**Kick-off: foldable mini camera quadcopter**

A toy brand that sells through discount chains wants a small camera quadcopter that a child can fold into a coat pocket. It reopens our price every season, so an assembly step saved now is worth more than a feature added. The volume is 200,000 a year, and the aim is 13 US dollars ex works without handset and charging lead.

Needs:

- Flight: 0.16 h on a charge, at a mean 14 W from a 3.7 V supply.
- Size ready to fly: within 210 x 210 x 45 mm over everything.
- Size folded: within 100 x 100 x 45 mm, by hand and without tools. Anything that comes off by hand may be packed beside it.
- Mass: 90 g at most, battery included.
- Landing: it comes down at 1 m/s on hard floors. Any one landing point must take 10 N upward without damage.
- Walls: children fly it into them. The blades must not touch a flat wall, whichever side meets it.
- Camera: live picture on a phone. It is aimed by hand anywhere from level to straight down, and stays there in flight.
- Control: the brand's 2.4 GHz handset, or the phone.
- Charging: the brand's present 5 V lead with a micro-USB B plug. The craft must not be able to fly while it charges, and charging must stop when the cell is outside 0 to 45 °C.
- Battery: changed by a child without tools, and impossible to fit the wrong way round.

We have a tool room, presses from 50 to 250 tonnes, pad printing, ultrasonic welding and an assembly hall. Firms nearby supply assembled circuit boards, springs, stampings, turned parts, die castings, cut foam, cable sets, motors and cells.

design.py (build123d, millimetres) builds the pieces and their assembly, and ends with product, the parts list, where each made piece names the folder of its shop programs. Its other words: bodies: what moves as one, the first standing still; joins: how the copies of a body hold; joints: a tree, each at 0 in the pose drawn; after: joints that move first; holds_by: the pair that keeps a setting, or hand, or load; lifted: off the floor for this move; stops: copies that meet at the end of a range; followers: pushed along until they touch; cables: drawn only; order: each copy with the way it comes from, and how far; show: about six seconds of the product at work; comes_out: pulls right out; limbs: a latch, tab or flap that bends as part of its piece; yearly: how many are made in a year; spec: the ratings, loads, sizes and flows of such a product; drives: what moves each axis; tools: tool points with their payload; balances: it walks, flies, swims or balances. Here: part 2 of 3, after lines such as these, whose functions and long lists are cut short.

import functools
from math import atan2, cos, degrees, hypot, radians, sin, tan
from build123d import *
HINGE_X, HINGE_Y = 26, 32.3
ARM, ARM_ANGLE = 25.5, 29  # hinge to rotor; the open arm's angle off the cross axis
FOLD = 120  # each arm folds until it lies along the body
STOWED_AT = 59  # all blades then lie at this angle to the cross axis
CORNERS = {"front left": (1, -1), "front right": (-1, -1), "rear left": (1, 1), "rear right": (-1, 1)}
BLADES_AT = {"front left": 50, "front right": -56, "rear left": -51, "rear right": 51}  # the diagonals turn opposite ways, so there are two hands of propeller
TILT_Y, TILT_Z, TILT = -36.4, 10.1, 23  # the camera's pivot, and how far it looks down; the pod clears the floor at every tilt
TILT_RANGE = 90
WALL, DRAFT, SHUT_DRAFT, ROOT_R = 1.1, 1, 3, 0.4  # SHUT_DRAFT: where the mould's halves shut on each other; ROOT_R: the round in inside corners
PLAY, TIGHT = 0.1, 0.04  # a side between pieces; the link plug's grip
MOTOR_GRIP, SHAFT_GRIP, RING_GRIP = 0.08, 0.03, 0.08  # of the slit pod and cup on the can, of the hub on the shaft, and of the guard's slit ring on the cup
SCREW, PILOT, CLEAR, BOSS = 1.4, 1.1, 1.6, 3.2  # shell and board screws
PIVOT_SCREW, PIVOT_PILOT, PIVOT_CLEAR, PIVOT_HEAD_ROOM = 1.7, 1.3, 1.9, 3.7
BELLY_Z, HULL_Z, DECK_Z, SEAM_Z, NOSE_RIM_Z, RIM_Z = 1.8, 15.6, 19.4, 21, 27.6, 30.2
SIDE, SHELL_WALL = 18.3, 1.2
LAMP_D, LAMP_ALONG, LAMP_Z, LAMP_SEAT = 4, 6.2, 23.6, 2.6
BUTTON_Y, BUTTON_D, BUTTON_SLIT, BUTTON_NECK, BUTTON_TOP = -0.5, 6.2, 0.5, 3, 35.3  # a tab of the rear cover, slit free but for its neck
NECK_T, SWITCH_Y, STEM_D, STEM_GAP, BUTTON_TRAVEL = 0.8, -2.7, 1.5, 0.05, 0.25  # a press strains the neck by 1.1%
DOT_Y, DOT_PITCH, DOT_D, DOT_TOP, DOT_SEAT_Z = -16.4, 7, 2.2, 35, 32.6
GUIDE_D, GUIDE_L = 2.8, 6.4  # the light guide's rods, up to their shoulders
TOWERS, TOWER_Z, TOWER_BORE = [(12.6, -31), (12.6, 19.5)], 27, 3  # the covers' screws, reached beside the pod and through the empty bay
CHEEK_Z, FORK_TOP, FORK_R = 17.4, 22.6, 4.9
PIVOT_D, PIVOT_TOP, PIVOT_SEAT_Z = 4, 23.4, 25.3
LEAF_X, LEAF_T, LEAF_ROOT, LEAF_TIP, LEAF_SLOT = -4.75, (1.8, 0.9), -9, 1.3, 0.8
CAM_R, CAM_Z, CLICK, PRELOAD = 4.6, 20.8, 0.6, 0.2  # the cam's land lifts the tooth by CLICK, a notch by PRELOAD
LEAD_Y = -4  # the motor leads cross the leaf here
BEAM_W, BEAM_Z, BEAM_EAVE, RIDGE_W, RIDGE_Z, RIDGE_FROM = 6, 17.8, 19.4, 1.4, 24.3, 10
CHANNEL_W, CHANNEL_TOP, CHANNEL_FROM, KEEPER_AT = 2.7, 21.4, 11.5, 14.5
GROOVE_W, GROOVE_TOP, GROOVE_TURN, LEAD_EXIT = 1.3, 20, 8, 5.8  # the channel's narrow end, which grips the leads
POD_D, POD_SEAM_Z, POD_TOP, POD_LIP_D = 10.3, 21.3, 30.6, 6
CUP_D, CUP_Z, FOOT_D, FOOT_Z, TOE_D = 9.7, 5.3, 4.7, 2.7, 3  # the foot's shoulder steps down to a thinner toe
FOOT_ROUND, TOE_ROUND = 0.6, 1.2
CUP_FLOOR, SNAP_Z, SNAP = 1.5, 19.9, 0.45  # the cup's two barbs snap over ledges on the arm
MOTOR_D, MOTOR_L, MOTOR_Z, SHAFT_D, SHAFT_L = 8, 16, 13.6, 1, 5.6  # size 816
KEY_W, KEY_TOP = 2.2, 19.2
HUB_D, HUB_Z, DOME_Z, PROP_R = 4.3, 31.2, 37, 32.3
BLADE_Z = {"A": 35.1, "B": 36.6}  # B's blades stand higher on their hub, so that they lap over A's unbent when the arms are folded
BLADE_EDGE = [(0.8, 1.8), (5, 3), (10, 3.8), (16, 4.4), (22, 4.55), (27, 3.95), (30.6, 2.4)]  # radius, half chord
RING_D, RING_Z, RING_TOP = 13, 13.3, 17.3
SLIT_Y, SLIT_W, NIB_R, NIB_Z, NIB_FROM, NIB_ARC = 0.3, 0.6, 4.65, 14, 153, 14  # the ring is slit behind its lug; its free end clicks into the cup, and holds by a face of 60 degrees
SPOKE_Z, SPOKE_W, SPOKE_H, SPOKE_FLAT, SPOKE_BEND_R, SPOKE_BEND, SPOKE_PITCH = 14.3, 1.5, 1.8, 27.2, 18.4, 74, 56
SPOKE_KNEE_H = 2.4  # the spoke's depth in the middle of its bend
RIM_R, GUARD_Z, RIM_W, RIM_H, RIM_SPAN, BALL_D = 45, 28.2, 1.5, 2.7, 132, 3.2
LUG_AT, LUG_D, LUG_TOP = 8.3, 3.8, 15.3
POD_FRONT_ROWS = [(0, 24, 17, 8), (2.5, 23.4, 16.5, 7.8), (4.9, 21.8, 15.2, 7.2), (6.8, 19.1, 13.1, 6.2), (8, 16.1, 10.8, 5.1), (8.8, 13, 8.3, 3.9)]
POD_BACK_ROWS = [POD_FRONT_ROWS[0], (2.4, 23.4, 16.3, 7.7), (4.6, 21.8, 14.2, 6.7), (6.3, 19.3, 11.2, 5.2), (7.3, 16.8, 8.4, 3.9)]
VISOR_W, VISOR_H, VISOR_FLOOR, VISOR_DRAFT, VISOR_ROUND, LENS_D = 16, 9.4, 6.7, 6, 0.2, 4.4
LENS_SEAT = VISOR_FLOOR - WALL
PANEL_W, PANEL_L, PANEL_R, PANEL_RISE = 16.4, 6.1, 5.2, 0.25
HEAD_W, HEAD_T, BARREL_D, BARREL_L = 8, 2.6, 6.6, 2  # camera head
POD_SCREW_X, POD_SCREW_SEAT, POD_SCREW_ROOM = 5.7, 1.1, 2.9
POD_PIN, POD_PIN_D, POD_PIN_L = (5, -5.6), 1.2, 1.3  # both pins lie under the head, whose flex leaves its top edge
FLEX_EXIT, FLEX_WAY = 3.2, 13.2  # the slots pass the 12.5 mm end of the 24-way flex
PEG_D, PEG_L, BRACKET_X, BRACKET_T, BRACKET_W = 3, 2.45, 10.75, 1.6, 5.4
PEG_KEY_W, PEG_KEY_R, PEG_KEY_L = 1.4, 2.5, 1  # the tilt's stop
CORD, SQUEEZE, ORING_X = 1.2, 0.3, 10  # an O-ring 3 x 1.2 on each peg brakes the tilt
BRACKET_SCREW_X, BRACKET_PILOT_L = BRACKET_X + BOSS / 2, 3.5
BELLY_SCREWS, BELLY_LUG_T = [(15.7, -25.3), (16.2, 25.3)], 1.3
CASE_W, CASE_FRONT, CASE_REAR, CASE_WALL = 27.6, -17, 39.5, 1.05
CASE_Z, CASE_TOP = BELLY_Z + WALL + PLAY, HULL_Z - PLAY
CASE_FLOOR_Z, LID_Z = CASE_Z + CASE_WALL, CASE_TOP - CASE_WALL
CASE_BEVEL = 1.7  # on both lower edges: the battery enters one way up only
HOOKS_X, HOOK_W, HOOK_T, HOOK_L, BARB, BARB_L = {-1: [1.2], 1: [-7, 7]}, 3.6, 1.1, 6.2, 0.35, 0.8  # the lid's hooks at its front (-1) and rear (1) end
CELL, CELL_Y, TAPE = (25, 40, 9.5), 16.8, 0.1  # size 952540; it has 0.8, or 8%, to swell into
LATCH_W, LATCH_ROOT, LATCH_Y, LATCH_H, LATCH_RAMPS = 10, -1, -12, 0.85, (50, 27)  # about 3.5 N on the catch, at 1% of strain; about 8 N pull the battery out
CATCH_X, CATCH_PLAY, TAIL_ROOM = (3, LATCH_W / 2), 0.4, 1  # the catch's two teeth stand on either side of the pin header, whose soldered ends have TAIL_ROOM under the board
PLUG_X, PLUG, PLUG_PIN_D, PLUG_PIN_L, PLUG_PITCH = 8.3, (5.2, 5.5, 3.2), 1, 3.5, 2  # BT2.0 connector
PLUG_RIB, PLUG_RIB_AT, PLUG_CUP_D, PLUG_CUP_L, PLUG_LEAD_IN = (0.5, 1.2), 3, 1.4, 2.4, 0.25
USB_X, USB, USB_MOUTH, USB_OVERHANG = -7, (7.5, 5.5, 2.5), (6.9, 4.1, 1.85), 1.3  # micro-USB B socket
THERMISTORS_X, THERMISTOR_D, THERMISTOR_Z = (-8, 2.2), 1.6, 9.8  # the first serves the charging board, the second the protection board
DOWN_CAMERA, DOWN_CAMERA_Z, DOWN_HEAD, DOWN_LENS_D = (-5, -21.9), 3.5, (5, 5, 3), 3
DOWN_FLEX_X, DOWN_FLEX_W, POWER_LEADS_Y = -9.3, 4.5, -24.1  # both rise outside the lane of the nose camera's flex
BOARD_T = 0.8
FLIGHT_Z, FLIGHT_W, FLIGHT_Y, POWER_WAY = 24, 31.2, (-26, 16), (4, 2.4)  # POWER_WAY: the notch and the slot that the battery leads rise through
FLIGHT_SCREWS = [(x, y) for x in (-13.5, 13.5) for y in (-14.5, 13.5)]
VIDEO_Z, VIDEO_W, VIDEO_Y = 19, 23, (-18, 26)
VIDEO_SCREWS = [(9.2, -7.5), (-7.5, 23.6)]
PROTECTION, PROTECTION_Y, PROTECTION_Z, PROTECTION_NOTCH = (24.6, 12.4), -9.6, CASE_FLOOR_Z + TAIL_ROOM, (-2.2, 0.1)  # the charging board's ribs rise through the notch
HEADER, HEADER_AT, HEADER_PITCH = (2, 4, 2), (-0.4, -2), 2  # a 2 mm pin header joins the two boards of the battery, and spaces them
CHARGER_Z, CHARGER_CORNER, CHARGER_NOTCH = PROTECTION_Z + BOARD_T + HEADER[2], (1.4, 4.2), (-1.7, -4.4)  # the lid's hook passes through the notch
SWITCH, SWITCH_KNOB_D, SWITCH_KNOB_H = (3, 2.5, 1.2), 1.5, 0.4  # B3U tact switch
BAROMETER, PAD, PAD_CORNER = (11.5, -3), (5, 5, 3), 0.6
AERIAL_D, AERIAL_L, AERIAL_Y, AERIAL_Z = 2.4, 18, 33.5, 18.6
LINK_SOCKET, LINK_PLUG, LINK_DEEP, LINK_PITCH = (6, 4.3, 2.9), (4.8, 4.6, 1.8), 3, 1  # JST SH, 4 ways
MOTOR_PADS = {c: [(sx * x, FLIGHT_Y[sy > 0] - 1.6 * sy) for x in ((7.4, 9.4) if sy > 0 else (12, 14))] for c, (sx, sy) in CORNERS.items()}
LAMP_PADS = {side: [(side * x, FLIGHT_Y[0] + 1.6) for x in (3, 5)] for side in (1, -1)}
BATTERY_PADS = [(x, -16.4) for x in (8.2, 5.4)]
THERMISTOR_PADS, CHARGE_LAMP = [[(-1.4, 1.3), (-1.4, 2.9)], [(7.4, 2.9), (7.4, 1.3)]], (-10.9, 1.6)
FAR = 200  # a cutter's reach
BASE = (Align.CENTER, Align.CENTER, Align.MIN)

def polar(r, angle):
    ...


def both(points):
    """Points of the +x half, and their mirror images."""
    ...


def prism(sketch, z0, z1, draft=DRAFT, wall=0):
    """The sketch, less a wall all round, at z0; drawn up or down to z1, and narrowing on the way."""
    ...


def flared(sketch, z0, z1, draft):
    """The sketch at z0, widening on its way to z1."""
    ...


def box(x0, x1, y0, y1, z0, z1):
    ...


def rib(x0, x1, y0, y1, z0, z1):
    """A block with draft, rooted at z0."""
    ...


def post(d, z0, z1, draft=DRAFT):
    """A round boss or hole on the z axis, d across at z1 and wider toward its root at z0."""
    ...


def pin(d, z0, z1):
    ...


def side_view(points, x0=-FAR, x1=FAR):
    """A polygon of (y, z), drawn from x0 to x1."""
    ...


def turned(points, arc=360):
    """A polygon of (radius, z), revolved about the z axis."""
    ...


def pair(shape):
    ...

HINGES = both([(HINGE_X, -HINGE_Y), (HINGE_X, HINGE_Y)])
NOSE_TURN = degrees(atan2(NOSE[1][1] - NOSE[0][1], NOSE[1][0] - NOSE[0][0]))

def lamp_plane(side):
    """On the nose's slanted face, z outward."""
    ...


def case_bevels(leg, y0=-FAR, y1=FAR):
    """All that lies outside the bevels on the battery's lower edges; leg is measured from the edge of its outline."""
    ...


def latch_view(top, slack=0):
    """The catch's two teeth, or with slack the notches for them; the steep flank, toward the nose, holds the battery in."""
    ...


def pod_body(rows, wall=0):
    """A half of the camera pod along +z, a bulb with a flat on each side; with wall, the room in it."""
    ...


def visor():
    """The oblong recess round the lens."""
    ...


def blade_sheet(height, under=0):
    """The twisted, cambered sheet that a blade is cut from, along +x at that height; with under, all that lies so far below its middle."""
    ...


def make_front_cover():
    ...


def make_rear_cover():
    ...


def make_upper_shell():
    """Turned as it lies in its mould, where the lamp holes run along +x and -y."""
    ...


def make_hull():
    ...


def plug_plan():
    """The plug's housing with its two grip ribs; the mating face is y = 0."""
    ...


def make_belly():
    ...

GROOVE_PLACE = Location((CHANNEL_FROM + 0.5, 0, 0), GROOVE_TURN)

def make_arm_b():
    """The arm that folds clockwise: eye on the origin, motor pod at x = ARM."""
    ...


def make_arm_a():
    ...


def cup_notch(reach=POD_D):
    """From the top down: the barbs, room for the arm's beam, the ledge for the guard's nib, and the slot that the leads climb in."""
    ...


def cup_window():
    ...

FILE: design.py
def make_motor_cup():
    """About the rotor's axis; the arm comes from -x."""
    bore, floor, ledge = MOTOR_D - MOTOR_GRIP, CUP_Z + CUP_FLOOR, MOTOR_Z - 1.5 * PLAY
    with BuildPart() as cup:
        add(turned([(0, CUP_Z), (CUP_D / 2 - 0.4, CUP_Z), (CUP_D / 2, CUP_Z + 0.4), (CUP_D / 2 + 0.15, RING_Z), (POD_D / 2, RING_TOP - 3.2), (POD_D / 2, RING_TOP - 0.3),
                    (POD_D / 2 + 0.12, POD_SEAM_Z), (0, POD_SEAM_Z)]))
        for d, top, bottom, edge in ((FOOT_D, CUP_Z, FOOT_Z, FOOT_ROUND), (TOE_D, FOOT_Z, 0, TOE_ROUND)):
            add(post(d - PLAY, top, bottom))
            fillet(cup.edges().sort_by(Axis.Z)[0], edge)
        # Two ribs stop the guard's ring and clock its key
        for s in (1, -1):
            add(rib(MOTOR_D / 2, RING_D / 2 - 0.3, s * (KEY_W / 2 + PLAY / 2), s * (KEY_W / 2 + WALL), POD_SEAM_Z, RING_TOP))
        # A ledge keeps the 816 motor under the pod's lip; the leads turn in the room below
        r = bore / 2
        add(turned([(0, floor), (r - 0.37, floor), (r - 0.28, ledge), (r, ledge), (r, ledge + 2.9), (r + 0.07, POD_SEAM_Z - 0.4), (r + 0.2, POD_SEAM_Z), (0, POD_SEAM_Z)]), mode=Mode.SUBTRACT)
        # The foot's shoulder is cored out from above
        add(post(FOOT_D - 2 * SHELL_WALL, floor, FOOT_Z + SHELL_WALL), mode=Mode.SUBTRACT)
        add(cup_notch(), mode=Mode.SUBTRACT)
        with PolarLocations(0, 4):
            add(cup_window(), mode=Mode.SUBTRACT)
    return cup.part


@functools.cache
def propeller_body(height):
    """Hub and two blades at that height, pitched to turn anticlockwise, seen from above."""
    with BuildPart() as blade:
        with BuildSketch(Plane.XY.offset(HUB_Z - 2)):
            with BuildLine():
                edge = Spline(*BLADE_EDGE, (PROP_R, 0), *[(r, -h) for r, h in reversed(BLADE_EDGE)])
                Line(edge @ 1, edge @ 0)
            make_face()
        extrude(amount=12, dir=(0, 0, 1))
        add(blade_sheet(height), mode=Mode.INTERSECT)
    with BuildPart() as propeller:
        with BuildSketch(Plane.XZ):
            with BuildLine():
                Polyline((0, DOME_Z + HUB_D / 2), (0, HUB_Z), (HUB_D / 2 - 0.25, HUB_Z), (HUB_D / 2, height - 1.2), (HUB_D / 2, DOME_Z))
                RadiusArc((HUB_D / 2, DOME_Z), (0, DOME_Z + HUB_D / 2), -HUB_D / 2)
            make_face()
        revolve(axis=Axis.Z)
        with PolarLocations(0, 2):
            add(blade.part)
        # Pressed on the motor's 1 mm shaft
        bore, tip = (SHAFT_D - SHAFT_GRIP) / 2, MOTOR_Z + MOTOR_L + SHAFT_L
        add(turned([(0, HUB_Z), (bore + 0.3, HUB_Z), (bore, HUB_Z + 0.3), (bore, tip), (0, tip)]), mode=Mode.SUBTRACT)
    return propeller.part


def make_propeller_a():
    """Turns clockwise."""
    with BuildPart() as propeller:
        add(propeller_body(BLADE_Z["A"]))
        mirror(about=Plane.XZ, mode=Mode.REPLACE)
    return propeller.part


def make_propeller_b():
    """Turns anticlockwise."""
    return propeller_body(BLADE_Z["B"])


def make_guard():
    """About the rotor's axis; the rim faces +x."""
    bore, root = (POD_D - RING_GRIP) / 2, RING_D / 2 - 0.7
    with BuildPart() as spoke:
        with BuildSketch(Plane.YZ.offset(root)):
            with Locations((0, SPOKE_Z)):
                RectangleRounded(SPOKE_W, SPOKE_H, 0.55)
        extrude(amount=SPOKE_FLAT - root)
        with BuildLine(Plane.XZ) as path:
            JernArc((SPOKE_FLAT, SPOKE_Z), (1, 0), SPOKE_BEND_R, SPOKE_BEND)
        for along, depth in ((0, SPOKE_H), (0.5, SPOKE_KNEE_H), (1, SPOKE_H)):
            with BuildSketch(Plane(path.line @ along, x_dir=(0, 1, 0), z_dir=path.line % along)):
                RectangleRounded(SPOKE_W, depth, 0.55)
        sweep(path=path.line, multisection=True)
    with BuildPart() as guard:
        with BuildSketch(Plane.XZ.rotated((0, 0, -RIM_SPAN / 2))):
            with Locations((RIM_R, GUARD_Z)):
                RectangleRounded(RIM_W, RIM_H, 0.6)
        revolve(axis=Axis.Z, revolution_arc=RIM_SPAN)
        with Locations([(*polar(RIM_R, s * RIM_SPAN / 2), GUARD_Z) for s in (1, -1)]):
            Sphere(BALL_D / 2)
        add(turned([(bore, RING_Z), (RING_D / 2 - 0.05, RING_Z), (RING_D / 2, SPOKE_Z), (RING_D / 2 - 0.06, RING_TOP - 0.2), (RING_D / 2 - 0.26, RING_TOP),
                    (bore + 0.2, RING_TOP), (bore, RING_TOP - 0.35)]))
        add(box(-RING_D, 0, SLIT_Y, SLIT_Y + SLIT_W, RING_Z, RING_TOP), mode=Mode.SUBTRACT)
        add(turned([(bore + 0.3, NIB_Z), (POD_D / 2, NIB_Z), (NIB_R, SPOKE_Z), (NIB_R, SPOKE_Z + 0.3), (POD_D / 2, SPOKE_Z + 1.4), (bore + 0.3, SPOKE_Z + 1.4)], NIB_ARC), rotation=(0, 0, NIB_FROM))
        with PolarLocations(0, 3, -SPOKE_PITCH, 3 * SPOKE_PITCH):
            add(spoke.part)
        # The lug's pin enters the arm's channel; the key stands between the cup's ribs
        with BuildSketch(Plane.XY.offset(RING_Z + 0.4)):
            with Locations((-LUG_AT + 1.2, 0)):
                SlotCenterToCenter(2.4, LUG_D)
            Circle(RING_D / 2 - 0.5, mode=Mode.SUBTRACT)
            with Locations((0, SLIT_Y)):
                Rectangle(RING_D + 2 * SLIT_W - PLAY, LUG_D, align=(Align.CENTER, Align.MIN), mode=Mode.SUBTRACT)
        extrude(amount=LUG_TOP - RING_Z - 0.4)
        with Locations((-LUG_AT, 0)):
            add(post(CHANNEL_W - 0.45, LUG_TOP, KEY_TOP - 0.4))
        add(box(bore + 0.3, RING_D / 2 - 0.15, -KEY_W / 2, KEY_W / 2, RING_TOP - 0.5, KEY_TOP))
    return guard.part


def peg_holes(rearward):
    """The pegs' holes in a half of the pod: the O-ring's seat, then the bearing with a quadrant for the key. rearward: the sign of z toward the pod's back."""
    with BuildPart() as hole:
        with BuildSketch(Plane.YZ.offset(BRACKET_X - PEG_L - 2 * PLAY)):
            Circle(PEG_KEY_R + 0.3)
            with Locations((FAR / 2 - PEG_KEY_W / 2, rearward * (FAR / 2 - PEG_KEY_W / 2))):
                Rectangle(FAR, FAR, mode=Mode.INTERSECT)
            Circle(PEG_D / 2 + PLAY)
        extrude(amount=PEG_KEY_L + 4 * PLAY)
        with BuildSketch(Plane.YZ.offset(ORING_X - 0.6 * CORD)):
            Circle(PEG_D / 2 + CORD - SQUEEZE)
        extrude(amount=2 * CORD)
    return pair(hole.part)


def peg_pads(depth):
    """The side walls are thicker round the pegs"""
    return pair(rib(BRACKET_X - PEG_L - PLAY, BRACKET_X, -4, 4, depth, 0))


@functools.cache
def make_pod_front():
    """Looks along +z from its joint face; +y is its top."""
    depth = POD_FRONT_ROWS[-1][0]
    with BuildPart() as panel:
        add(pod_body([(along, width, height + 2 * PANEL_RISE, corner) for along, width, height, corner in POD_FRONT_ROWS]))
        with BuildSketch(Plane.XZ):
            RectangleRounded(PANEL_W, 2 * PANEL_L, PANEL_R)
        extrude(amount=-FAR, mode=Mode.INTERSECT)
    with BuildPart() as room:
        add(pod_body(POD_FRONT_ROWS, WALL))
        split(bisect_by=Plane.XY.offset(LENS_SEAT), keep=Keep.BOTTOM)
        # Ribs beside the camera head, screw bosses, and sockets for the back's pins
        add(pair(rib(HEAD_W / 2 + 0.05, HEAD_W / 2 + 1.1, -2, 2, depth, LENS_SEAT - BARREL_L - HEAD_T + 0.5)), mode=Mode.SUBTRACT)
        with Locations(both([(POD_SCREW_X, 0)])):
            add(post(BOSS - 2 * PLAY, depth, 0, 0.6), mode=Mode.SUBTRACT)
        with Locations(both([POD_PIN])):
            add(post(POD_PIN_D + 1.9, depth, 0, 0.6), mode=Mode.SUBTRACT)
        add(peg_pads(depth), mode=Mode.SUBTRACT)
    with BuildPart() as front:
        add(pod_body(POD_FRONT_ROWS))
        add(visor(), mode=Mode.SUBTRACT)
        fillet([e for e in front.edges() if e.bounding_box().min.Z > VISOR_FLOOR + VISOR_ROUND], VISOR_ROUND)
        add(panel.part)
        add(room.part, mode=Mode.SUBTRACT)
        add(pin(LENS_D + 2 * PLAY, LENS_SEAT - 1, depth), mode=Mode.SUBTRACT)
        with Locations(both([(POD_SCREW_X, 0)])):
            add(pin(PILOT, 0, 4.5), mode=Mode.SUBTRACT)
        with Locations(both([POD_PIN])):
            add(pin(POD_PIN_D + PLAY, 0, POD_PIN_L + 0.3), mode=Mode.SUBTRACT)
        add(peg_holes(-1), mode=Mode.SUBTRACT)
    return front.part


@functools.cache
def make_pod_back():
    """Bulges along +z from its joint face."""
    depth = POD_BACK_ROWS[-1][0]
    with BuildPart() as room:
        add(pod_body(POD_BACK_ROWS, WALL))
        with Locations(both([(POD_SCREW_X, 0)])):
            add(post(POD_SCREW_ROOM + 2.4, depth, 0), mode=Mode.SUBTRACT)
        with Locations(both([POD_PIN])):
            add(post(POD_PIN_D + 1.4, depth, 0), mode=Mode.SUBTRACT)
        add(peg_pads(depth), mode=Mode.SUBTRACT)
    with BuildPart() as back:
        add(pod_body(POD_BACK_ROWS))
        add(room.part, mode=Mode.SUBTRACT)
        # Two pins locate it, and two sunk screws close it on the O-rings; the flex leaves above them
        with Locations(both([POD_PIN])):
            add(turned([(0, 0), (POD_PIN_D / 2, 0), (POD_PIN_D / 2, 0.3 - POD_PIN_L), (POD_PIN_D / 2 - 0.15, -POD_PIN_L), (0, -POD_PIN_L)]))
        with Locations(both([(POD_SCREW_X, 0)])):
            add([pin(CLEAR, 0, POD_SCREW_SEAT), post(POD_SCREW_ROOM, depth, POD_SCREW_SEAT)], mode=Mode.SUBTRACT)
        add(box(-FLEX_WAY / 2, FLEX_WAY / 2, FLEX_EXIT - 0.6, FLEX_EXIT + 0.6, 1, depth + 1), mode=Mode.SUBTRACT)
        add(peg_holes(1), mode=Mode.SUBTRACT)
    return back.part


def make_camera_bracket():
    """The tilt axis is z, with the peg toward -z; +y is up."""
    height = DECK_Z - TILT_Z
    with BuildPart() as bracket:
        with BuildSketch():
            Circle(BRACKET_W / 2)
            Rectangle(BRACKET_W, height, align=(Align.CENTER, Align.MIN))
        extrude(amount=BRACKET_T)
        # The screw's boss
        add(box(-BOSS / 2, BOSS / 2, height - BRACKET_PILOT_L - 1, height, 0, BOSS))
        add(turned([(0, 0), (PEG_D / 2, 0), (PEG_D / 2, -PEG_L + 0.3), (PEG_D / 2 - 0.3, -PEG_L), (0, -PEG_L)]))
        add(box(-PEG_KEY_W / 2, PEG_KEY_W / 2, 0, PEG_KEY_R, -PEG_L, PEG_KEY_L - PEG_L))
        with Locations(Plane((0, height, BOSS / 2), z_dir=(0, 1, 0))):
            add(pin(PILOT, -BRACKET_PILOT_L, 0), mode=Mode.SUBTRACT)
    return bracket.part


def make_light_guide():
    """Three rods along +y, on a bar, carry the indicator LEDs' light up to the dots"""
    top = GUIDE_L + DOT_TOP - DOT_SEAT_Z
    with BuildPart() as guide:
        with Locations(Plane.XZ), GridLocations(DOT_PITCH, 0, 3, 1):
            add(turned([(0, 0), (DOT_D / 2, 0), (GUIDE_D / 2, -GUIDE_L), (DOT_D / 2, -GUIDE_L), (DOT_D / 2, 0.2 - top), (DOT_D / 2 - 0.2, -top), (0, -top)]))
        with Locations((0, 2.4)):
            Box(2 * DOT_PITCH, 1.6, 1.2)
    return guide.part


def case_plan(wall=0):
    with BuildSketch() as plan:
        with Locations((0, (CASE_FRONT + CASE_REAR) / 2)):
            RectangleRounded(CASE_W - 2 * wall, CASE_REAR - CASE_FRONT - 2 * wall, 1.4 - wall)
    return plan.sketch


def tray_room():
    with BuildPart() as room:
        add(prism(case_plan(CASE_WALL), LID_Z, CASE_FLOOR_Z, 0.6))
        add(case_bevels(CASE_BEVEL + 1.3 * CASE_WALL), mode=Mode.SUBTRACT)
    return room.part


PLUG_Z, USB_Z = PROTECTION_Z + BOARD_T, CHARGER_Z + BOARD_T
SOCKETS = [(PLUG_X, PLUG_Z, PLUG), (USB_X, USB_Z, USB)]


def socket_notch(x, z, size, play):
    """In the tray's front wall; its sides lean, as the mould shuts along them."""
    with BuildSketch() as plan:
        with Locations((x, CASE_FRONT)):
            Rectangle(size[0] + 2 * play, 3)
    return flared(plan.sketch, z - PLAY, CASE_TOP, SHUT_DRAFT)


def socket_notches():
    """For the BT2.0 socket and the micro-USB B socket."""
    return [socket_notch(*socket, PLAY) for socket in SOCKETS]


def hook_face(end):
    """y of the outer face of the lid's hooks at its front (-1) or rear (1) end."""
    return (CASE_REAR if end > 0 else CASE_FRONT) - end * (CASE_WALL + PLAY)


def hook_windows(end, reach=2):
    catch = LID_Z - HOOK_L + BARB_L
    return [box(x - HOOK_W / 2 - 2 * PLAY, x + HOOK_W / 2 + 2 * PLAY, hook_face(end) - end * PLAY, hook_face(end) + end * reach, catch - BARB_L - 2 * PLAY, catch) for x in HOOKS_X[end]]


def make_battery_tray():
    """The battery case lies in the belly"""
    beside = CATCH_PLAY + CASE_WALL
    with BuildPart() as tray:
        add(prism(case_plan(), LID_Z, CASE_Z, 0.6))
        chamfer(tray.edges().group_by(Axis.Z)[0], 0.4)
        add(case_bevels(CASE_BEVEL), mode=Mode.SUBTRACT)
        # Finger ribs where it stands out of the belly; they also keep it from going in tail first
        for y in (CASE_REAR - 2, CASE_REAR - 4):
            add(pair(rib(CASE_W / 2 - 0.6, CASE_W / 2 + 0.5, y - 0.45, y + 0.45, LID_Z, CASE_Z + CASE_BEVEL + 0.3)))
        add(tray_room(), mode=Mode.SUBTRACT)
        # The protection board's seats; the middle two roof the latch's notches, and the trough between them takes the pin header's ends
        add(pair(box(CATCH_X[0] - beside, CATCH_X[1] + beside, LATCH_Y - 2, LATCH_Y + 3, CASE_FLOOR_Z, PROTECTION_Z)))
        add(pair(box(8, 9, PROTECTION_Y - 5.5, PROTECTION_Y + 5.5, CASE_FLOOR_Z, PROTECTION_Z)))
        # Two ribs carry the charging board under its socket
        for x in (USB_X - 1.5, USB_X + 1.7):
            add(rib(x - SHELL_WALL / 2, x + SHELL_WALL / 2, CASE_FRONT + CASE_WALL / 2, PROTECTION_Y + PROTECTION_NOTCH[1] - 0.4, CASE_FLOOR_Z, CHARGER_Z))
        add(latch_view(CASE_Z + LATCH_H, CATCH_PLAY), mode=Mode.SUBTRACT)
        add([*socket_notches(), *hook_windows(-1), *hook_windows(1)], mode=Mode.SUBTRACT)
    return tray.part


def make_battery_lid():
    """It snaps onto the tray, and is flat wherever it lies over the cell"""
    catch, tip = LID_Z - HOOK_L + BARB_L, LID_Z - HOOK_L
    with BuildPart() as lid:
        add(prism(case_plan(), LID_Z, CASE_TOP, 0))
        chamfer(lid.edges().group_by(Axis.Z)[-1], 0.3)
        # A step at each end locates it
        with BuildSketch(Plane.XY.offset(LID_Z)):
            add(case_plan(CASE_WALL + PLAY))
            with Locations((0, (CASE_FRONT + CASE_REAR) / 2)):
                Rectangle(CASE_W - 2 * (CASE_WALL + PLAY + HOOK_T), hook_face(1) - hook_face(-1) - 2 * HOOK_T, mode=Mode.SUBTRACT)
            with Locations((0, hook_face(1) - HOOK_T)):
                Rectangle(CASE_W, CELL[1] + 2, align=(Align.CENTER, Align.MAX), mode=Mode.SUBTRACT)
        extrude(amount=-0.6)
        for end, places in HOOKS_X.items():
            y = hook_face(end)
            for x in places:
                add(side_view([(y, LID_Z), (y, catch), (y + end * (BARB + PLAY), catch), (y + end * (BARB + PLAY), catch - 0.2), (y, tip), (y - end * (HOOK_T - PLAY), tip), (y - end * HOOK_T, LID_Z)],
                              x - HOOK_W / 2, x + HOOK_W / 2))
        # Tongues close the notches over the sockets, and a hole shows the charging lamp
        for x, z, size in SOCKETS:
            add(rib(x - size[0], x + size[0], CASE_FRONT + 0.02, CASE_FRONT + 1.2, LID_Z, z + size[2] + PLAY) & socket_notch(x, z, size, 0))
        with Locations((CHARGE_LAMP[0], PROTECTION_Y + CHARGE_LAMP[1])):
            add(pin(1.2, LID_Z, CASE_TOP), mode=Mode.SUBTRACT)
    return lid.part


# ======== Boards and pad

def flight_outline():
    (front, rear), half, left, right, deep = FLIGHT_Y, FLIGHT_W / 2, PLUG_X - POWER_WAY[0] / 2, PLUG_X + POWER_WAY[0] / 2, POWER_LEADS_Y + POWER_WAY[1] / 2
    return [(-half, front), (left, front), (left, deep), (right, deep), (right, front), (half, front), (half, rear), (-half, rear)]


def video_outline():
    (front, rear), half = VIDEO_Y, VIDEO_W / 2
    points = [(half, front), (half, 15.5), (half - 1.7, 15.5), (half - 1.7, rear)]
    return points + [(-x, y) for x, y in reversed(points)]


def protection_outline():
    x, y, (notch_x, notch_y) = PROTECTION[0] / 2, PROTECTION[1] / 2, PROTECTION_NOTCH
    return [(x, -y), (x, y), (-x, y), (-x, notch_y), (notch_x, notch_y), (notch_x, -y)]


def charger_outline():
    """It lies over the protection board, and has the same origin."""
    left, front, (right, rear), (notch_x, notch_y) = -PROTECTION[0] / 2, -PROTECTION[1] / 2, CHARGER_CORNER, CHARGER_NOTCH
    return [(left, front), (notch_x, front), (notch_x, notch_y), (right, notch_y), (right, rear), (left, rear)]


BOARD_CORNER = 0.8


def bare_board(points, holes):
    with BuildPart() as board:
        with BuildSketch() as plan:
            Polygon(points, align=None)
            fillet(plan.vertices(), BOARD_CORNER)
            if holes:
                with Locations(holes):
                    Circle(CLEAR / 2, mode=Mode.SUBTRACT)
        extrude(amount=BOARD_T)
    return board.part


def make_flight_board():
    return bare_board(flight_outline(), FLIGHT_SCREWS)


def make_video_board():
    return bare_board(video_outline(), VIDEO_SCREWS)


def make_protection_board():
    return bare_board(protection_outline(), [])


def make_charging_board():
    return bare_board(charger_outline(), [])


def make_barometer_pad():
    """Open-cell foam, stuck down round the sensor. It bulges over it, but is drawn flat"""
    with BuildPart() as pad:
        with BuildSketch():
            RectangleRounded(*PAD[:2], PAD_CORNER)
        extrude(amount=PAD[2])
    return pad.part


# ======== Bought parts

def make_motor():
    """Can, end cap, magnet and the two sintered bushes, with the air gap that the winding turns in."""
    r, bush = MOTOR_D / 2, SHAFT_D / 2 + 0.02
    with BuildPart() as can:
        add(turned([(0, 0), (r, 0), (r, MOTOR_L - 0.3), (r - 0.3, MOTOR_L), (1.4, MOTOR_L), (1.4, MOTOR_L + 0.6), (0, MOTOR_L + 0.6)]))
        add(turned([(0, 1.5), (r - 0.4, 1.5), (r - 0.4, MOTOR_L - 1.2), (r - 1.1, MOTOR_L - 1.2), (r - 1.1, 3.3), (bush, 3.3), (bush, 5), (bush + 0.3, 5), (bush + 0.3, MOTOR_L - 1.2),
                    (bush, MOTOR_L - 1.2), (bush, MOTOR_L + 1), (0, MOTOR_L + 1)]), mode=Mode.SUBTRACT)
    return can.part


def make_motor_rotor():
    """Shaft, commutator and the self-supporting winding."""
    r = MOTOR_D / 2
    with BuildPart() as rotor:
        add(turned([(0, 1.55), (0.9, 1.55), (0.9, 2.5), (r - 0.55, 2.5), (r - 0.55, MOTOR_L - 1.6), (r - 0.95, MOTOR_L - 1.6), (r - 0.95, 3.2), (SHAFT_D / 2, 3.2),
                    (SHAFT_D / 2, MOTOR_L + SHAFT_L), (0, MOTOR_L + SHAFT_L)]))
    return rotor.part


def make_screw(d, length):
    head, high = round(1.9 * d, 1), 0.83 * d
    with BuildPart() as screw:
        add(turned([(0, -length), (0.15, -length), (d / 2, -length + 0.8 * d), (d / 2, 0), (head / 2, 0), (head / 2, 0.55 * high), (0.35 * head, high), (0, high)]))
        with BuildSketch(Plane.XY.offset(high)):
            Rectangle(d, d / 4)
            Rectangle(d / 4, d)
        extrude(amount=-high / 2, mode=Mode.SUBTRACT)
    return screw.part


def make_oring():
    with BuildPart() as ring:
        Torus((PEG_D + CORD) / 2, CORD / 2)
    return ring.part


def make_lamp():
    """A 4 mm LED; its dome begins at z = 0."""
    with BuildPart() as lamp:
        with BuildSketch(Plane.XZ):
            with BuildLine():
                Polyline((0, 0.7), (0, -LAMP_SEAT - 0.8), (LAMP_D / 2 + 0.3, -LAMP_SEAT - 0.8), (LAMP_D / 2 + 0.3, -LAMP_SEAT), (LAMP_D / 2, -LAMP_SEAT), (LAMP_D / 2, 0))
                RadiusArc((LAMP_D / 2, 0), (0, 0.7), -3.3)
            make_face()
        revolve(axis=Axis.Z)
        with Locations((0, 1, 0), (0, -1, 0)):
            add(pin(0.5, -LAMP_SEAT - 3, -LAMP_SEAT))
    return lamp.part


def make_camera():
    """The shoulder of its barrel is on z = 0."""
    with BuildPart() as camera:
        add(box(-HEAD_W / 2, HEAD_W / 2, -HEAD_W / 2, HEAD_W / 2, -BARREL_L - HEAD_T, -BARREL_L))
        add(turned([(0, -BARREL_L), (BARREL_D / 2, -BARREL_L), (BARREL_D / 2, 0), (LENS_D / 2, 0), (LENS_D / 2, 1.3), (1.5, 1.3), (1, 0.9), (0, 1)]))
    return camera.part


def make_down_camera():
    with BuildPart() as camera:
        Box(*DOWN_HEAD, align=BASE)
        add(pin(DOWN_LENS_D, -1.3, 0))
    return camera.part


def make_cell():
    with BuildPart() as cell:
        Box(*CELL, align=BASE)
        fillet(cell.edges().filter_by(Axis.Y), 1.5)
    return cell.part


def make_battery_plug():
    """The pins' tips are pointed, and the leads are soldered square into its cups. The mating face is y = 0; its keyed outline is a block"""
    r, back = PLUG_PIN_D / 2, PLUG[1]
    with BuildPart() as plug:
        with BuildSketch():
            add(plug_plan())
        extrude(amount=PLUG[2])
        with Locations([Plane((x, 0, z), z_dir=(0, 1, 0)) for x, z in both([(PLUG_PITCH / 2, PLUG[2] / 2)])]):
            add(turned([(0, 0), (r, 0), (r, PLUG_PIN_L - 0.5), (r - PLUG_LEAD_IN, PLUG_PIN_L), (0, PLUG_PIN_L)]))
            add(pin(PLUG_CUP_D, -back, -back - PLUG_CUP_L))
    return plug.part


def make_battery_socket():
    """The mating face is y = 0; its keyed outline is a block"""
    r = PLUG_PIN_D / 2
    with BuildPart() as socket:
        Box(*PLUG, align=(Align.CENTER, Align.MIN, Align.MIN))
        with Locations([Plane((x, 0, z), z_dir=(0, 1, 0)) for x, z in both([(PLUG_PITCH / 2, PLUG[2] / 2)])]):
            add(turned([(0, 0), (r + PLUG_LEAD_IN, 0), (r, 2 * PLUG_LEAD_IN), (r, PLUG_PIN_L), (0, PLUG_PIN_L)]), mode=Mode.SUBTRACT)
    return socket.part


def make_usb_socket():
    """Micro-USB B; its mouth is at y = 0, and faces -y."""
    with BuildPart() as socket:
        Box(*USB, align=(Align.CENTER, Align.MIN, Align.MIN))
        with BuildSketch(Plane.XZ) as mouth:
            with Locations((0, USB[2] / 2)):
                Rectangle(USB_MOUTH[0], USB_MOUTH[2])
                chamfer(mouth.vertices().group_by(Axis.Y)[-1], 0.7)
                with Locations((0, -0.3)):
                    Rectangle(5, 0.6, mode=Mode.SUBTRACT)
        extrude(amount=-USB_MOUTH[1], mode=Mode.SUBTRACT)
    return socket.part


def make_header():
    """Its spacer. The pins are soldered and clipped to 0.7 under the protection board; their ends in the two boards are left off"""
    with BuildPart() as header:
        Box(*HEADER, align=BASE)
        chamfer(header.edges().filter_by(Axis.Z), 0.3)
    return header.part

def make_thermistor():
    with BuildPart() as bead:
        Box(2 * THERMISTOR_D, THERMISTOR_D, THERMISTOR_D, align=(Align.CENTER, Align.MAX, Align.CENTER))
        fillet(bead.edges(), 0.4)
    return bead.part


def make_switch():
    with BuildPart() as switch:
        Box(*SWITCH, align=BASE)
        add(pin(SWITCH_KNOB_D + 0.06, SWITCH[2] - 0.6 - BUTTON_TRAVEL, SWITCH[2]), mode=Mode.SUBTRACT)
    return switch.part


def make_switch_knob():
    with BuildPart() as knob:
        add(pin(SWITCH_KNOB_D, SWITCH[2] - 0.6, SWITCH[2] + SWITCH_KNOB_H))
    return knob.part


def make_link_socket():
    """Its mouth is at y = 0, and faces +y."""
    with BuildPart() as socket:
        Box(*LINK_SOCKET, align=(Align.CENTER, Align.MAX, Align.MIN))
        add(make_link_plug(TIGHT), mode=Mode.SUBTRACT)
    return socket.part


def make_link_plug(less=0):
    """Drawn with the section of its nose throughout"""
    with BuildPart() as plug:
        with Locations((0, -LINK_DEEP, LINK_SOCKET[2] / 2)):
            Box(LINK_PLUG[0] - less, *LINK_PLUG[1:], align=(Align.CENTER, Align.MIN, Align.CENTER))
            with Locations((0, 0, LINK_PLUG[2] / 2)):
                Box(1.2, LINK_PLUG[1], 0.3, align=(Align.CENTER, Align.MIN, Align.MIN))  # key
    return plug.part


def make_aerial():
    with BuildPart() as aerial:
        Cylinder(AERIAL_D / 2, AERIAL_L, rotation=(0, 90, 0))
    return aerial.part


# ======== Assembly

def arm_place(corner):
    sx, sy = CORNERS[corner]
    x, y = polar(1, ARM_ANGLE)
    return Location((sx * HINGE_X, sy * HINGE_Y, 0), degrees(atan2(sy * y, sx * x)))


def pod_place(corner):
    return arm_place(corner) * Location((ARM, 0, 0))


def rotor_place(corner):
    return Location(tuple(pod_place(corner).position), BLADES_AT[corner])


CLOCKWISE = [c for c, (sx, sy) in CORNERS.items() if sx * sy < 0]
ANTICLOCKWISE = [c for c in CORNERS if c not in CLOCKWISE]
CAMERA_PLACE = Location((0, TILT_Y, TILT_Z)) * Rot(90 + TILT, 0, 0)
FLIGHT_TOP, VIDEO_TOP = FLIGHT_Z + BOARD_T, VIDEO_Z + BOARD_T
LINK_ENDS = [(0, FLIGHT_Y[1] - 0.7, FLIGHT_TOP), (0, VIDEO_Y[1] - 0.7, VIDEO_TOP)]
CELL_FRONT = CELL_Y - CELL[1] / 2
UPSIDE_DOWN = Rot(180, 0, 0)

if __name__ == "__main__":
    cup, guard, motor, rotor, bracket, lamp = make_motor_cup(), make_guard(), make_motor(), make_motor_rotor(), make_camera_bracket(), make_lamp()
    arm_a, propeller_a = make_arm_a(), make_propeller_a()
    pivot_screw, long_screw, screw = make_screw(PIVOT_SCREW, 7), make_screw(SCREW, 5), make_screw(SCREW, 4)
    assembly = Compound(children=[
        Location() * make_hull(),  # Hull-1
        Rot(0, 0, -NOSE_TURN) * make_upper_shell(),  # Upper shell-1
        Location() * make_front_cover(),  # Front cover-1
        Location() * make_rear_cover(),  # Rear cover-1
        Location() * make_belly(),  # Belly-1
        Location(Plane((0, DOT_Y, DOT_SEAT_Z - GUIDE_L), x_dir=(0, 1, 0), z_dir=(1, 0, 0))) * make_light_guide(),  # Light guide-1
        *[Location(lamp_plane(side)) * lamp for side in (1, -1)],  # Nose lamp
        *[arm_place(c) * arm_a for c in CLOCKWISE],  # Arm A
        *[arm_place(c) * make_arm_b() for c in ANTICLOCKWISE],  # Arm B
        *[pod_place(c) * cup for c in CORNERS],  # Motor cup
        *[pod_place(c) * Location((0, 0, MOTOR_Z)) * motor for c in CLOCKWISE],  # Motor A
        *[pod_place(c) * Location((0, 0, MOTOR_Z)) * motor for c in ANTICLOCKWISE],  # Motor B
        *[rotor_place(c) * Location((0, 0, MOTOR_Z)) * rotor for c in CLOCKWISE],  # Motor rotor A
        *[rotor_place(c) * Location((0, 0, MOTOR_Z)) * rotor for c in ANTICLOCKWISE],  # Motor rotor B
        *[rotor_place(c) * propeller_a for c in CLOCKWISE],  # Propeller A
        *[rotor_place(c) * make_propeller_b() for c in ANTICLOCKWISE],  # Propeller B
        *[pod_place(c) * guard for c in CORNERS],  # Guard
        CAMERA_PLACE * make_pod_front(),  # Camera pod front-1
        CAMERA_PLACE * Rot(0, 180, 0) * make_pod_back(),  # Camera pod back-1
        CAMERA_PLACE * Location((0, 0, LENS_SEAT)) * make_camera(),  # Camera-1
        *[Location(Plane((s * BRACKET_X, TILT_Y, TILT_Z), x_dir=(0, s, 0), z_dir=(s, 0, 0))) * bracket for s in (1, -1)],  # Camera bracket
        *[Location(Plane((s * ORING_X, TILT_Y, TILT_Z), z_dir=(s, 0, 0))) * make_oring() for s in (1, -1)],  # Tilt O-ring
        Location((*DOWN_CAMERA, DOWN_CAMERA_Z)) * make_down_camera(),  # Downward camera-1
        Location((0, 0, FLIGHT_Z)) * make_flight_board(),  # Flight board-1
        Location((0, SWITCH_Y, FLIGHT_TOP)) * make_switch(),  # Power switch-1
        Location((0, SWITCH_Y, FLIGHT_TOP)) * make_switch_knob(),  # Switch knob-1
        Location((*BAROMETER, FLIGHT_TOP)) * make_barometer_pad(),  # Barometer pad-1
        Location((0, 0, VIDEO_Z)) * make_video_board(),  # Video board-1
        *[Location(at) * make_link_socket() for at in LINK_ENDS],  # Link socket
        *[Location(at) * make_link_plug() for at in LINK_ENDS],  # Link plug
        Location((0, AERIAL_Y, AERIAL_Z)) * make_aerial(),  # Wi-Fi aerial-1
        Location((PLUG_X, CASE_FRONT - PLAY, PLUG_Z)) * make_battery_plug(),  # Battery plug-1
        Location() * make_battery_tray(),  # Battery tray-1
        Location() * make_battery_lid(),  # Battery lid-1
        Location((0, CELL_Y, CASE_FLOOR_Z + TAPE)) * make_cell(),  # Cell-1
        Location((0, PROTECTION_Y, PROTECTION_Z)) * make_protection_board(),  # Protection board-1
        Location((PLUG_X, CASE_FRONT, PLUG_Z)) * make_battery_socket(),  # Battery socket-1
        Location((HEADER_AT[0], PROTECTION_Y + HEADER_AT[1], PLUG_Z)) * make_header(),  # Pin header-1
        Location((0, PROTECTION_Y, CHARGER_Z)) * make_charging_board(),  # Charging board-1
        Location((USB_X, PROTECTION_Y - PROTECTION[1] / 2 - USB_OVERHANG, USB_Z)) * make_usb_socket(),  # Charging socket-1
        *[Location((x, CELL_FRONT, THERMISTOR_Z)) * make_thermistor() for x in THERMISTORS_X],  # Cell thermistor
        *[Location((*at, PIVOT_SEAT_Z)) * pivot_screw for at in HINGES],  # Pivot screw
        *[Location((*at, TOWER_Z - WALL)) * UPSIDE_DOWN * long_screw for at in both(TOWERS)],  # Cover screw
        *[Location((*at, HULL_Z - BELLY_LUG_T)) * UPSIDE_DOWN * long_screw for at in both(BELLY_SCREWS)],  # Belly screw
        *[Location((*at, FLIGHT_TOP)) * screw for at in FLIGHT_SCREWS],  # Flight board screw
        *[Location((*at, VIDEO_TOP)) * screw for at in VIDEO_SCREWS],  # Video board screw
        *[CAMERA_PLACE * Location((*at, -POD_SCREW_SEAT)) * UPSIDE_DOWN * long_screw for at in both([(POD_SCREW_X, 0)])],  # Pod screw
        *[Location((*at, DECK_Z + WALL)) * screw for at in both([(BRACKET_SCREW_X, TILT_Y)])],  # Bracket screw
    ])


# ======== Product

UP, DOWN, REARWARD, FORWARD = [0, 0, 1], [0, 0, -1], [0, 1, 0], [0, -1, 0]
LEAD_D, POWER_D, FLEX_T, COAX_D, SENSOR_D = 0.6, 1.3, 0.2, 0.8, 0.3  # 30 AWG, 22 AWG, flat flex, coax, the thermistor's wires
GUARD_OFF, BATTERY_OUT = {-1: 30, 1: 48}, 44
NUMBER = {c: k + 1 for k, c in enumerate(CORNERS)}
HAND = {c: f"{letter}-{k + 1}" for letter, corners in (("A", CLOCKWISE), ("B", ANTICLOCKWISE)) for k, c in enumerate(corners)}
SENSE = {c: sx * sy for c, (sx, sy) in CORNERS.items()}  # 1: the rotor turns anticlockwise, and the arm folds clockwise


def copies(piece, count):
    return [f"{piece}-{k + 1}" for k in range(count)]


def way(body, place, points):
    """A cable's points and directions, given in a piece's own coordinates."""
    return [[body, list((place * Location(at)).position), list(((place * Location(along)).position - place.position).normalized())] for at, along in points]


def motor_lead(corner, k):
    """From the motor's end cap up the cup's slot, through the arm's keepers and groove, onto its shelf, round the eye and over the leaf.
    A loop in the hull takes the 6 mm that folding gives back, and keeps the pull off the pad."""
    (sx, sy), (pad_x, pad_y), hand = CORNERS[corner], MOTOR_PADS[corner][k], SENSE[corner]
    side, slot, low, z = LEAD_D * (0.5 - k), ARM - MOTOR_D / 2 - 0.55, GROOVE_TOP - LEAD_D, CAM_Z + 1.25 - 0.65 * k
    groove = lambda back, height: tuple((GROOVE_PLACE * Location((-back, side, height))).position)
    inward = polar(-1, GROOVE_TURN)
    in_arm = [((ARM + 1, side, MOTOR_Z), DOWN), ((ARM - 1.8, side, MOTOR_Z - 2.7), (-1, 0, 0)), ((slot, side, MOTOR_Z), UP), ((slot, side, BEAM_Z), UP),
              ((slot - 2.5, side, GROOVE_TOP), (-1, 0, 0)), (groove(0, low), (*inward, 0)), (groove(5, low), (*inward, 0)), (groove(7.3, CAM_Z), (*inward, 2)),
              ((2.6, -2.8, z), (-0.8, -0.7, 0)), ((0, -3.8, z), (-1, -0.1, 0))]
    in_arm = [((x, hand * y, height), (a, hand * b, c)) for (x, y, height), (a, b, c) in in_arm]
    y, loop_x = sy * (HINGE_Y + LEAD_Y), abs(pad_x) - 4
    in_body = [((sx * (SIDE + 2), y, z), (-sx, 0, 0)), ((sx * (SIDE - 2), y - sy * 0.4, z), (-sx, -sy * 0.2, 0)), ((sx * (loop_x + 3), y - sy * 1, z), (-sx, 0, 0)),
               ((sx * loop_x, y - sy * 1, FLIGHT_TOP), UP), ((pad_x - sx, pad_y + sy * 2.2, FLIGHT_TOP + 3), (sx * 0.5, -sy, 0)), ((pad_x, pad_y, FLIGHT_TOP), DOWN)]
    colours = ("red", "blue") if corner in CLOCKWISE else ("white", "black")
    return {"d": LEAD_D, "finish": f"{colours[k]} plastic", "through": way(f"{corner} arm", arm_place(corner), in_arm) + way("frame", Location(), in_body)}


def fixed_lead(d, colour, points, body="frame"):
    return {"d": d, "finish": f"{colour} plastic", "through": way(body, Location(), points)}


def lamp_lead(side, k):
    plane, (x, y) = lamp_plane(side), LAMP_PADS[side][k]
    leg = plane.from_local_coords((0, side * (1 - 2 * k), -LAMP_SEAT - 3))
    return fixed_lead(LEAD_D, ("red", "black")[k], [(leg, -plane.z_dir), ((x, y - 2.6, FLIGHT_TOP + 2.6), REARWARD), ((x, y, FLIGHT_TOP), DOWN)])


def link_lead(k):
    x, out = (k - 1.5) * LINK_PITCH, LINK_PLUG[1] - LINK_DEEP
    (_, y0, z0), (_, y1, z1) = [(0, y + out, z + LINK_SOCKET[2] / 2) for _, y, z in LINK_ENDS]
    return fixed_lead(LEAD_D, ("red", "black", "yellow", "white")[k],
                      [((x, y0, z0), REARWARD), ((x, y1, z0), REARWARD), ((x, y1 + (z0 - z1) / 2, (z0 + z1) / 2), DOWN), ((x, y1, z1), FORWARD)])


def battery_lead(k):
    """Square out of the plug's cup, up beside the flexes, through the board's notch, and over into its hole from above."""
    x, (pad_x, pad_y) = PLUG_X + (0.5 - k) * PLUG_PITCH, BATTERY_PADS[k]
    top = ((x + pad_x) / 2, (POWER_LEADS_Y + pad_y) / 2, FLIGHT_TOP + 4.2)
    return fixed_lead(POWER_D, ("red", "black")[k], [((x, POWER_LEADS_Y, PLUG_Z + (PLUG[2] + PLUG_CUP_D) / 2), UP), ((x, POWER_LEADS_Y, FLIGHT_TOP), UP),
                                                    (top, (pad_x - x, pad_y - POWER_LEADS_Y, 0)), ((pad_x, pad_y, FLIGHT_TOP), DOWN)])


def thermistor_lead(bead, k):
    """The first bead's wires end on the charging board, the second's on the protection board."""
    (x, y), z = THERMISTOR_PADS[bead][k], (USB_Z, PLUG_Z)[bead]
    return fixed_lead(SENSOR_D, "black", [((THERMISTORS_X[bead] + THERMISTOR_D, CELL_FRONT - THERMISTOR_D / 2 + 0.3 - 0.6 * k, THERMISTOR_Z), (1, 0, 0)), ((x, PROTECTION_Y + y, z), DOWN)], "battery")


def stowed(turns=0, fold=FOLD, at=STOWED_AT):
    """Rotor angles at which all blades lie at one angle to the cross axis when the arms are folded so far. At STOWED_AT, with all arms shut, each blade passes
    the other hub of its side, the B blades lap over the edges of the A blades, and the inner ones lie over the covers; none is bent."""
    return {f"{c} rotor": 360 * turns + (at - BLADES_AT[c]) * SENSE[c] % 180 + fold for c in CORNERS}


def folded(fold):
    return {f"{c} fold": fold for c in CORNERS}


def guard_tongue(corner):
    root = (1.5, 5.6, SPOKE_Z)
    return {"name": f"{corner} guard click", "of": f"Guard-{NUMBER[corner]}", "box": [[-RING_D / 2 - 0.2, SLIT_Y + SLIT_W / 2, RING_Z - 0.1], [root[0], RING_D / 2 + 0.2, RING_TOP + 0.1]],
            "at": list((pod_place(corner) * Location(root)).position), "axis": DOWN, "range": [0, 6]}


def leaf(corner):
    (sx, sy), low, high = CORNERS[corner], (LEAF_X - LEAF_T[0] - PLAY, LEAF_ROOT + ROOT_R, HULL_Z - 0.1), (CLICK - CAM_R + 0.03, LEAF_TIP + 0.4, CAM_Z + 0.1)
    world = lambda x, y, z: [sx * (HINGE_X + x), sy * (HINGE_Y + y), z]
    ends = list(zip(world(*low), world(*high)))
    return {"name": f"{corner} detent", "of": "Hull-1", "box": [[min(v) for v in ends], [max(v) for v in ends]],
            "at": world(LEAF_X - LEAF_T[0] / 2, LEAF_ROOT + ROOT_R, CHEEK_Z), "axis": [0, 0, sx * sy], "range": [0, 4.4]}


def moulded(folder, finish, material="ABS"):
    return {"folder": folder, "material": material, "finish": finish}


def bought(name, finish, grams, **more):
    return {"bought": name, "finish": finish, "grams": grams, **more}


SHELL, BLACK, GREY, WHITE = "#3c3c3e plastic", "#202022 plastic", "#a4a4a6 plastic", "#ececec plastic"
MOTORS = {hand: f"coreless brushed motor 816 {way}, 3.7 V 0.8 ohm, 42000 rpm, with sintered bushes and leads" for hand, way in (("A", "CW"), ("B", "CCW"))}
TACT = "tact switch B3U-1000P, 1.6 N"
CONNECTOR = "BT2.0 battery connector 9 A, 15 A peak"
SMALL_SCREWS = {"Cover screw": 5, "Belly screw": 5, "Pod screw": 5, "Flight board screw": 4, "Video board screw": 4, "Bracket screw": 4}
LOOK = list((CAMERA_PLACE * Location((0, 0, 1))).position - CAMERA_PLACE.position)
BEHIND_LENS = [-v for v in LOOK]
GUARDS_OFF = {f"{c} guard off": GUARD_OFF[sy] for c, (_, sy) in CORNERS.items()}
BUTTON_REACH = BUTTON_D / 2 + 0.02
BUTTON_ROOT = BUTTON_Y + BUTTON_REACH
BUTTON_PRESS = round(degrees((STEM_GAP + BUTTON_TRAVEL) / (BUTTON_ROOT - SWITCH_Y + STEM_D / 2)), 1)
SPIN = lambda turns: {f"{c} rotor": 360 * turns for c in CORNERS}

product = {
    "name": "Folding mini camera quadcopter",
    "yearly": 200000,
    "pieces": {
        "Hull": moulded("hull", SHELL),
        "Upper shell": moulded("upper_shell", SHELL),
        "Front cover": moulded("front_cover", SHELL),
        "Rear cover": moulded("rear_cover", SHELL),
        "Belly": moulded("belly", GREY),
        "Light guide": moulded("light_guide", "#58585a plastic", "PC"),  # smoked
        "Arm A": moulded("arm_a", BLACK),
        "Arm B": moulded("arm_b", BLACK),
        "Motor cup": moulded("motor_cup", BLACK),
        "Propeller A": moulded("propeller_a", SHELL, "PP"),
        "Propeller B": moulded("propeller_b", SHELL, "PP"),
        "Guard": moulded("guard", BLACK, "PP"),
        "Camera pod front": moulded("camera_pod_front", WHITE),
        "Camera pod back": moulded("camera_pod_back", WHITE),
        "Camera bracket": moulded("camera_bracket", WHITE),
        "Battery tray": moulded("battery_tray", SHELL),
        "Battery lid": moulded("battery_lid", SHELL),
        "Flight board": {"folder": "flight_board", "material": "FR4", "finish": "green plastic"},
        "Video board": {"folder": "video_board", "material": "FR4", "finish": "green plastic"},
        "Protection board": {"folder": "protection_board", "material": "FR4", "finish": "green plastic"},
        "Charging board": {"folder": "charging_board", "material": "FR4", "finish": "green plastic"},
        "Barometer pad": {"folder": "barometer_pad", "material": "foam", "finish": "black foam"},
        **{f"Motor {hand}": bought(name, "blackened steel", 3.2) for hand, name in MOTORS.items()},
        **{f"Motor rotor {hand}": bought(name, "steel", 0.7) for hand, name in MOTORS.items()},
        "Cell": bought("LiPo pouch cell 952540, 3.7 V 800 mAh 25C", "aluminium", 17.8),
        "Battery plug": bought(f"{CONNECTOR}, plug", "white plastic", 0.25),
        "Battery socket": bought(f"{CONNECTOR}, socket", "white plastic", 0.25),
        "Charging socket": bought("micro-USB B socket USB3076-30-A", "nickel steel", 0.2),
        "Pin header": bought("pin header 1 x 2, 2 mm pitch, 2 A", "black plastic", 0.04),
        "Cell thermistor": bought("NTC bead thermistor 10 kohm, B 3435, with leads", "black plastic", 0.03),
        "Camera": bought("OV2640 camera module 8 x 8, 2.8 V, on a 24-way flex", "black plastic", 0.5),
        "Downward camera": bought("VGA SPI camera module 5 x 5, 2.8 V, on an 8-way flex", "black plastic", 0.2),
        "Nose lamp": bought("white LED 4 mm, 3 V 20 mA", "white plastic", 0.1),
        "Power switch": bought(TACT, "steel", 0.02),
        "Switch knob": bought(TACT, "black plastic", 0.01),
        "Link socket": bought("JST SH socket SM04B-SRSS-TB", "white plastic", 0.1),
        "Link plug": bought("JST SH plug SHR-04V-S", "white plastic", 0.04),
        "Wi-Fi aerial": bought("2.4 GHz sleeve antenna on a 0.81 coax with an MHF III (W.FL) plug", "brass", 0.4),
        "Tilt O-ring": {"bought": f"ORING {PEG_D}x{CORD}"},
        "Pivot screw": {"bought": f"TAPPING {PIVOT_SCREW}x7", "finish": "nickel steel"},
        **{name: {"bought": f"TAPPING {SCREW}x{length}"} for name, length in SMALL_SCREWS.items()},
    },
    "bodies": {
        "frame": ["Hull-1"],
        **{f"{c} arm": [f"Arm {HAND[c]}", f"Motor cup-{n}", f"Motor {HAND[c]}"] for c, n in NUMBER.items()},
        **{f"{c} propeller": [f"Propeller {HAND[c]}", f"Motor rotor {HAND[c]}"] for c in CORNERS},
        **{f"{c} guard": [f"Guard-{n}"] for c, n in NUMBER.items()},
        "camera pod": ["Camera pod front-1", "Camera pod back-1", "Camera-1", *copies("Pod screw", 2)],
        "switch knob": ["Switch knob-1"],
        "battery": ["Battery tray-1", "Battery lid-1", "Cell-1", "Protection board-1", "Battery socket-1", "Pin header-1", "Charging board-1", "Charging socket-1", *copies("Cell thermistor", 2)],
    },
    "joins": [
        *[[f"Motor {HAND[c]}", seat, "press"] for c, n in NUMBER.items() for seat in (f"Arm {HAND[c]}", f"Motor cup-{n}")],
        *[[f"Motor cup-{n}", f"Arm {HAND[c]}", "snap"] for c, n in NUMBER.items()],
        *[[f"Motor rotor {HAND[c]}", f"Propeller {HAND[c]}", "press"] for c in CORNERS],
        *[[lamp, "Upper shell-1", "glue"] for lamp in copies("Nose lamp", 2)],
        ["Light guide-1", "Front cover-1", "glue"],
        ["Camera-1", "Camera pod front-1", "glue"],
        ["Downward camera-1", "Belly-1", "glue"],
        ["Battery plug-1", "Belly-1", "glue"],
        ["Wi-Fi aerial-1", "Hull-1", "glue"],
        ["Power switch-1", "Flight board-1", "solder"],
        ["Barometer pad-1", "Flight board-1", "glue"],
        ["Link socket-1", "Flight board-1", "solder"],
        ["Link socket-2", "Video board-1", "solder"],
        *[[f"Link plug-{k}", f"Link socket-{k}", "press"] for k in (1, 2)],  # their friction lock
        ["Battery lid-1", "Battery tray-1", "snap"],
        ["Cell-1", "Battery tray-1", "glue"],  # double-sided tape
        *[[board, "Battery tray-1", "glue"] for board in ("Protection board-1", "Charging board-1")],
        *[[part, "Protection board-1", "solder"] for part in ("Battery socket-1", "Pin header-1")],
        *[[part, "Charging board-1", "solder"] for part in ("Charging socket-1", "Pin header-1")],
        *[[bead, "Cell-1", "glue"] for bead in copies("Cell thermistor", 2)],
    ],
    "joints": [
        # The guards come off before the arms are folded; an arm that is folded by itself has its blades along the body
        *[{"name": f"{c} fold", "type": "hinge", "on": "frame", "moves": f"{c} arm", "at": list(arm_place(c).position + (0, 0, SEAM_Z - 1)), "axis": [0, 0, -SENSE[c]],
           "range": [0, FOLD], "after": {**stowed(at=90), **GUARDS_OFF}, "lifted": True,
           "holds_by": [f"Arm {HAND[c]}", "Hull-1"]} for c in CORNERS],
        *[{"name": f"{c} rotor", "type": "hinge", "on": f"{c} arm", "moves": f"{c} propeller", "at": list(pod_place(c).position + (0, 0, POD_TOP - 2)), "axis": [0, 0, SENSE[c]]} for c in CORNERS],
        # A guard's slit ring springs onto its cup, and the nib on its free end holds it
        *[{"name": f"{c} guard off", "type": "slide", "on": f"{c} arm", "moves": f"{c} guard", "at": list(pod_place(c).position + (0, 0, SPOKE_Z)), "axis": DOWN,
           "range": [0, GUARDS_OFF[f"{c} guard off"]], "comes_out": True, "lifted": True, "holds_by": [f"Guard-{n}", f"Motor cup-{n}"]} for c, n in NUMBER.items()],
        {"name": "camera tilt", "type": "hinge", "on": "frame", "moves": "camera pod", "at": [0, TILT_Y, TILT_Z], "axis": [1, 0, 0], "range": [-TILT, TILT_RANGE - TILT],
         "holds_by": ["Tilt O-ring-1", "Camera pod front-1"]},
        {"name": "power", "type": "slide", "on": "frame", "moves": "switch knob", "at": [0, SWITCH_Y, FLIGHT_TOP + SWITCH[2]], "axis": DOWN, "range": [0, BUTTON_TRAVEL],
         "holds_by": ["Switch knob-1", "Power switch-1"]},
        {"name": "battery out", "type": "slide", "on": "frame", "moves": "battery", "at": [0, 0, PLUG_Z], "axis": REARWARD, "range": [0, BATTERY_OUT], "comes_out": True,
         "holds_by": ["Battery tray-1", "Belly-1"]},
    ],
    "stops": [
        *[{"joint": f"{c} fold", "at": at, "between": [f"Arm {HAND[c]}", "Hull-1"]} for c in CORNERS for at in (0, FOLD)],
        {"joint": "camera tilt", "at": -TILT, "between": ["Camera pod front-1", "Camera bracket-1"]},
        {"joint": "camera tilt", "at": TILT_RANGE - TILT, "between": ["Camera pod back-1", "Camera bracket-1"]},
        {"joint": "power", "at": BUTTON_TRAVEL, "between": ["Switch knob-1", "Power switch-1"]},
        {"joint": "battery out", "at": 0, "between": ["Battery tray-1", "Belly-1"]},
    ],
    "limbs": [
        *[leaf(c) for c in CORNERS],
        *[guard_tongue(c) for c in CORNERS],
        {"name": "battery latch", "of": "Belly-1", "box": [[-LATCH_W / 2 - 0.3, LATCH_Y - 1.8, BELLY_Z - 0.1], [LATCH_W / 2 + 0.3, LATCH_ROOT, BELLY_Z + WALL + LATCH_H + 0.1]],
         "at": [0, LATCH_ROOT, BELLY_Z + WALL / 2], "axis": [1, 0, 0], "range": [0, 4.4]},
        {"name": "power button", "of": "Rear cover-1", "box": [[-BUTTON_REACH, BUTTON_Y - BUTTON_REACH, FLIGHT_TOP], [BUTTON_REACH, BUTTON_ROOT, DOME_Z]],
         "at": [0, BUTTON_ROOT, BUTTON_TOP - NECK_T / 2], "axis": [1, 0, 0], "range": [0, BUTTON_PRESS]},
    ],
    "followers": [
        *[{"joint": f"{c} detent", "between": [f"{c} detent", f"Arm {HAND[c]}"], "toward": -1} for c in CORNERS],
        *[{"joint": f"{c} guard click", "between": [f"{c} guard click", f"Motor cup-{n}"], "toward": -1} for c, n in NUMBER.items()],
        {"joint": "battery latch", "between": ["battery latch", "Battery tray-1"], "toward": -1},
        {"joint": "power", "between": ["Switch knob-1", "power button"], "toward": -1},
    ],
    # Hover: 0.20 N a rotor at 16100 rpm, with 1.16 N mm and 1.5 A. Full throttle on a full cell: 0.31 N at 19900 rpm, with 1.7 N mm and 2.3 A at most, or 1.5 times the weight
    "drives": [{"joint": f"{c} rotor", "by": [f"Motor {HAND[c]}", f"Motor rotor {HAND[c]}"], "rated": 0.0012, "peak": 0.0037, "speed": 127000} for c in CORNERS],
    "tools": [{"on": "Camera-1", "at": list((CAMERA_PLACE * Location((0, 0, VISOR_FLOOR))).position), "payload_kg": 0}],
    "balances": True,
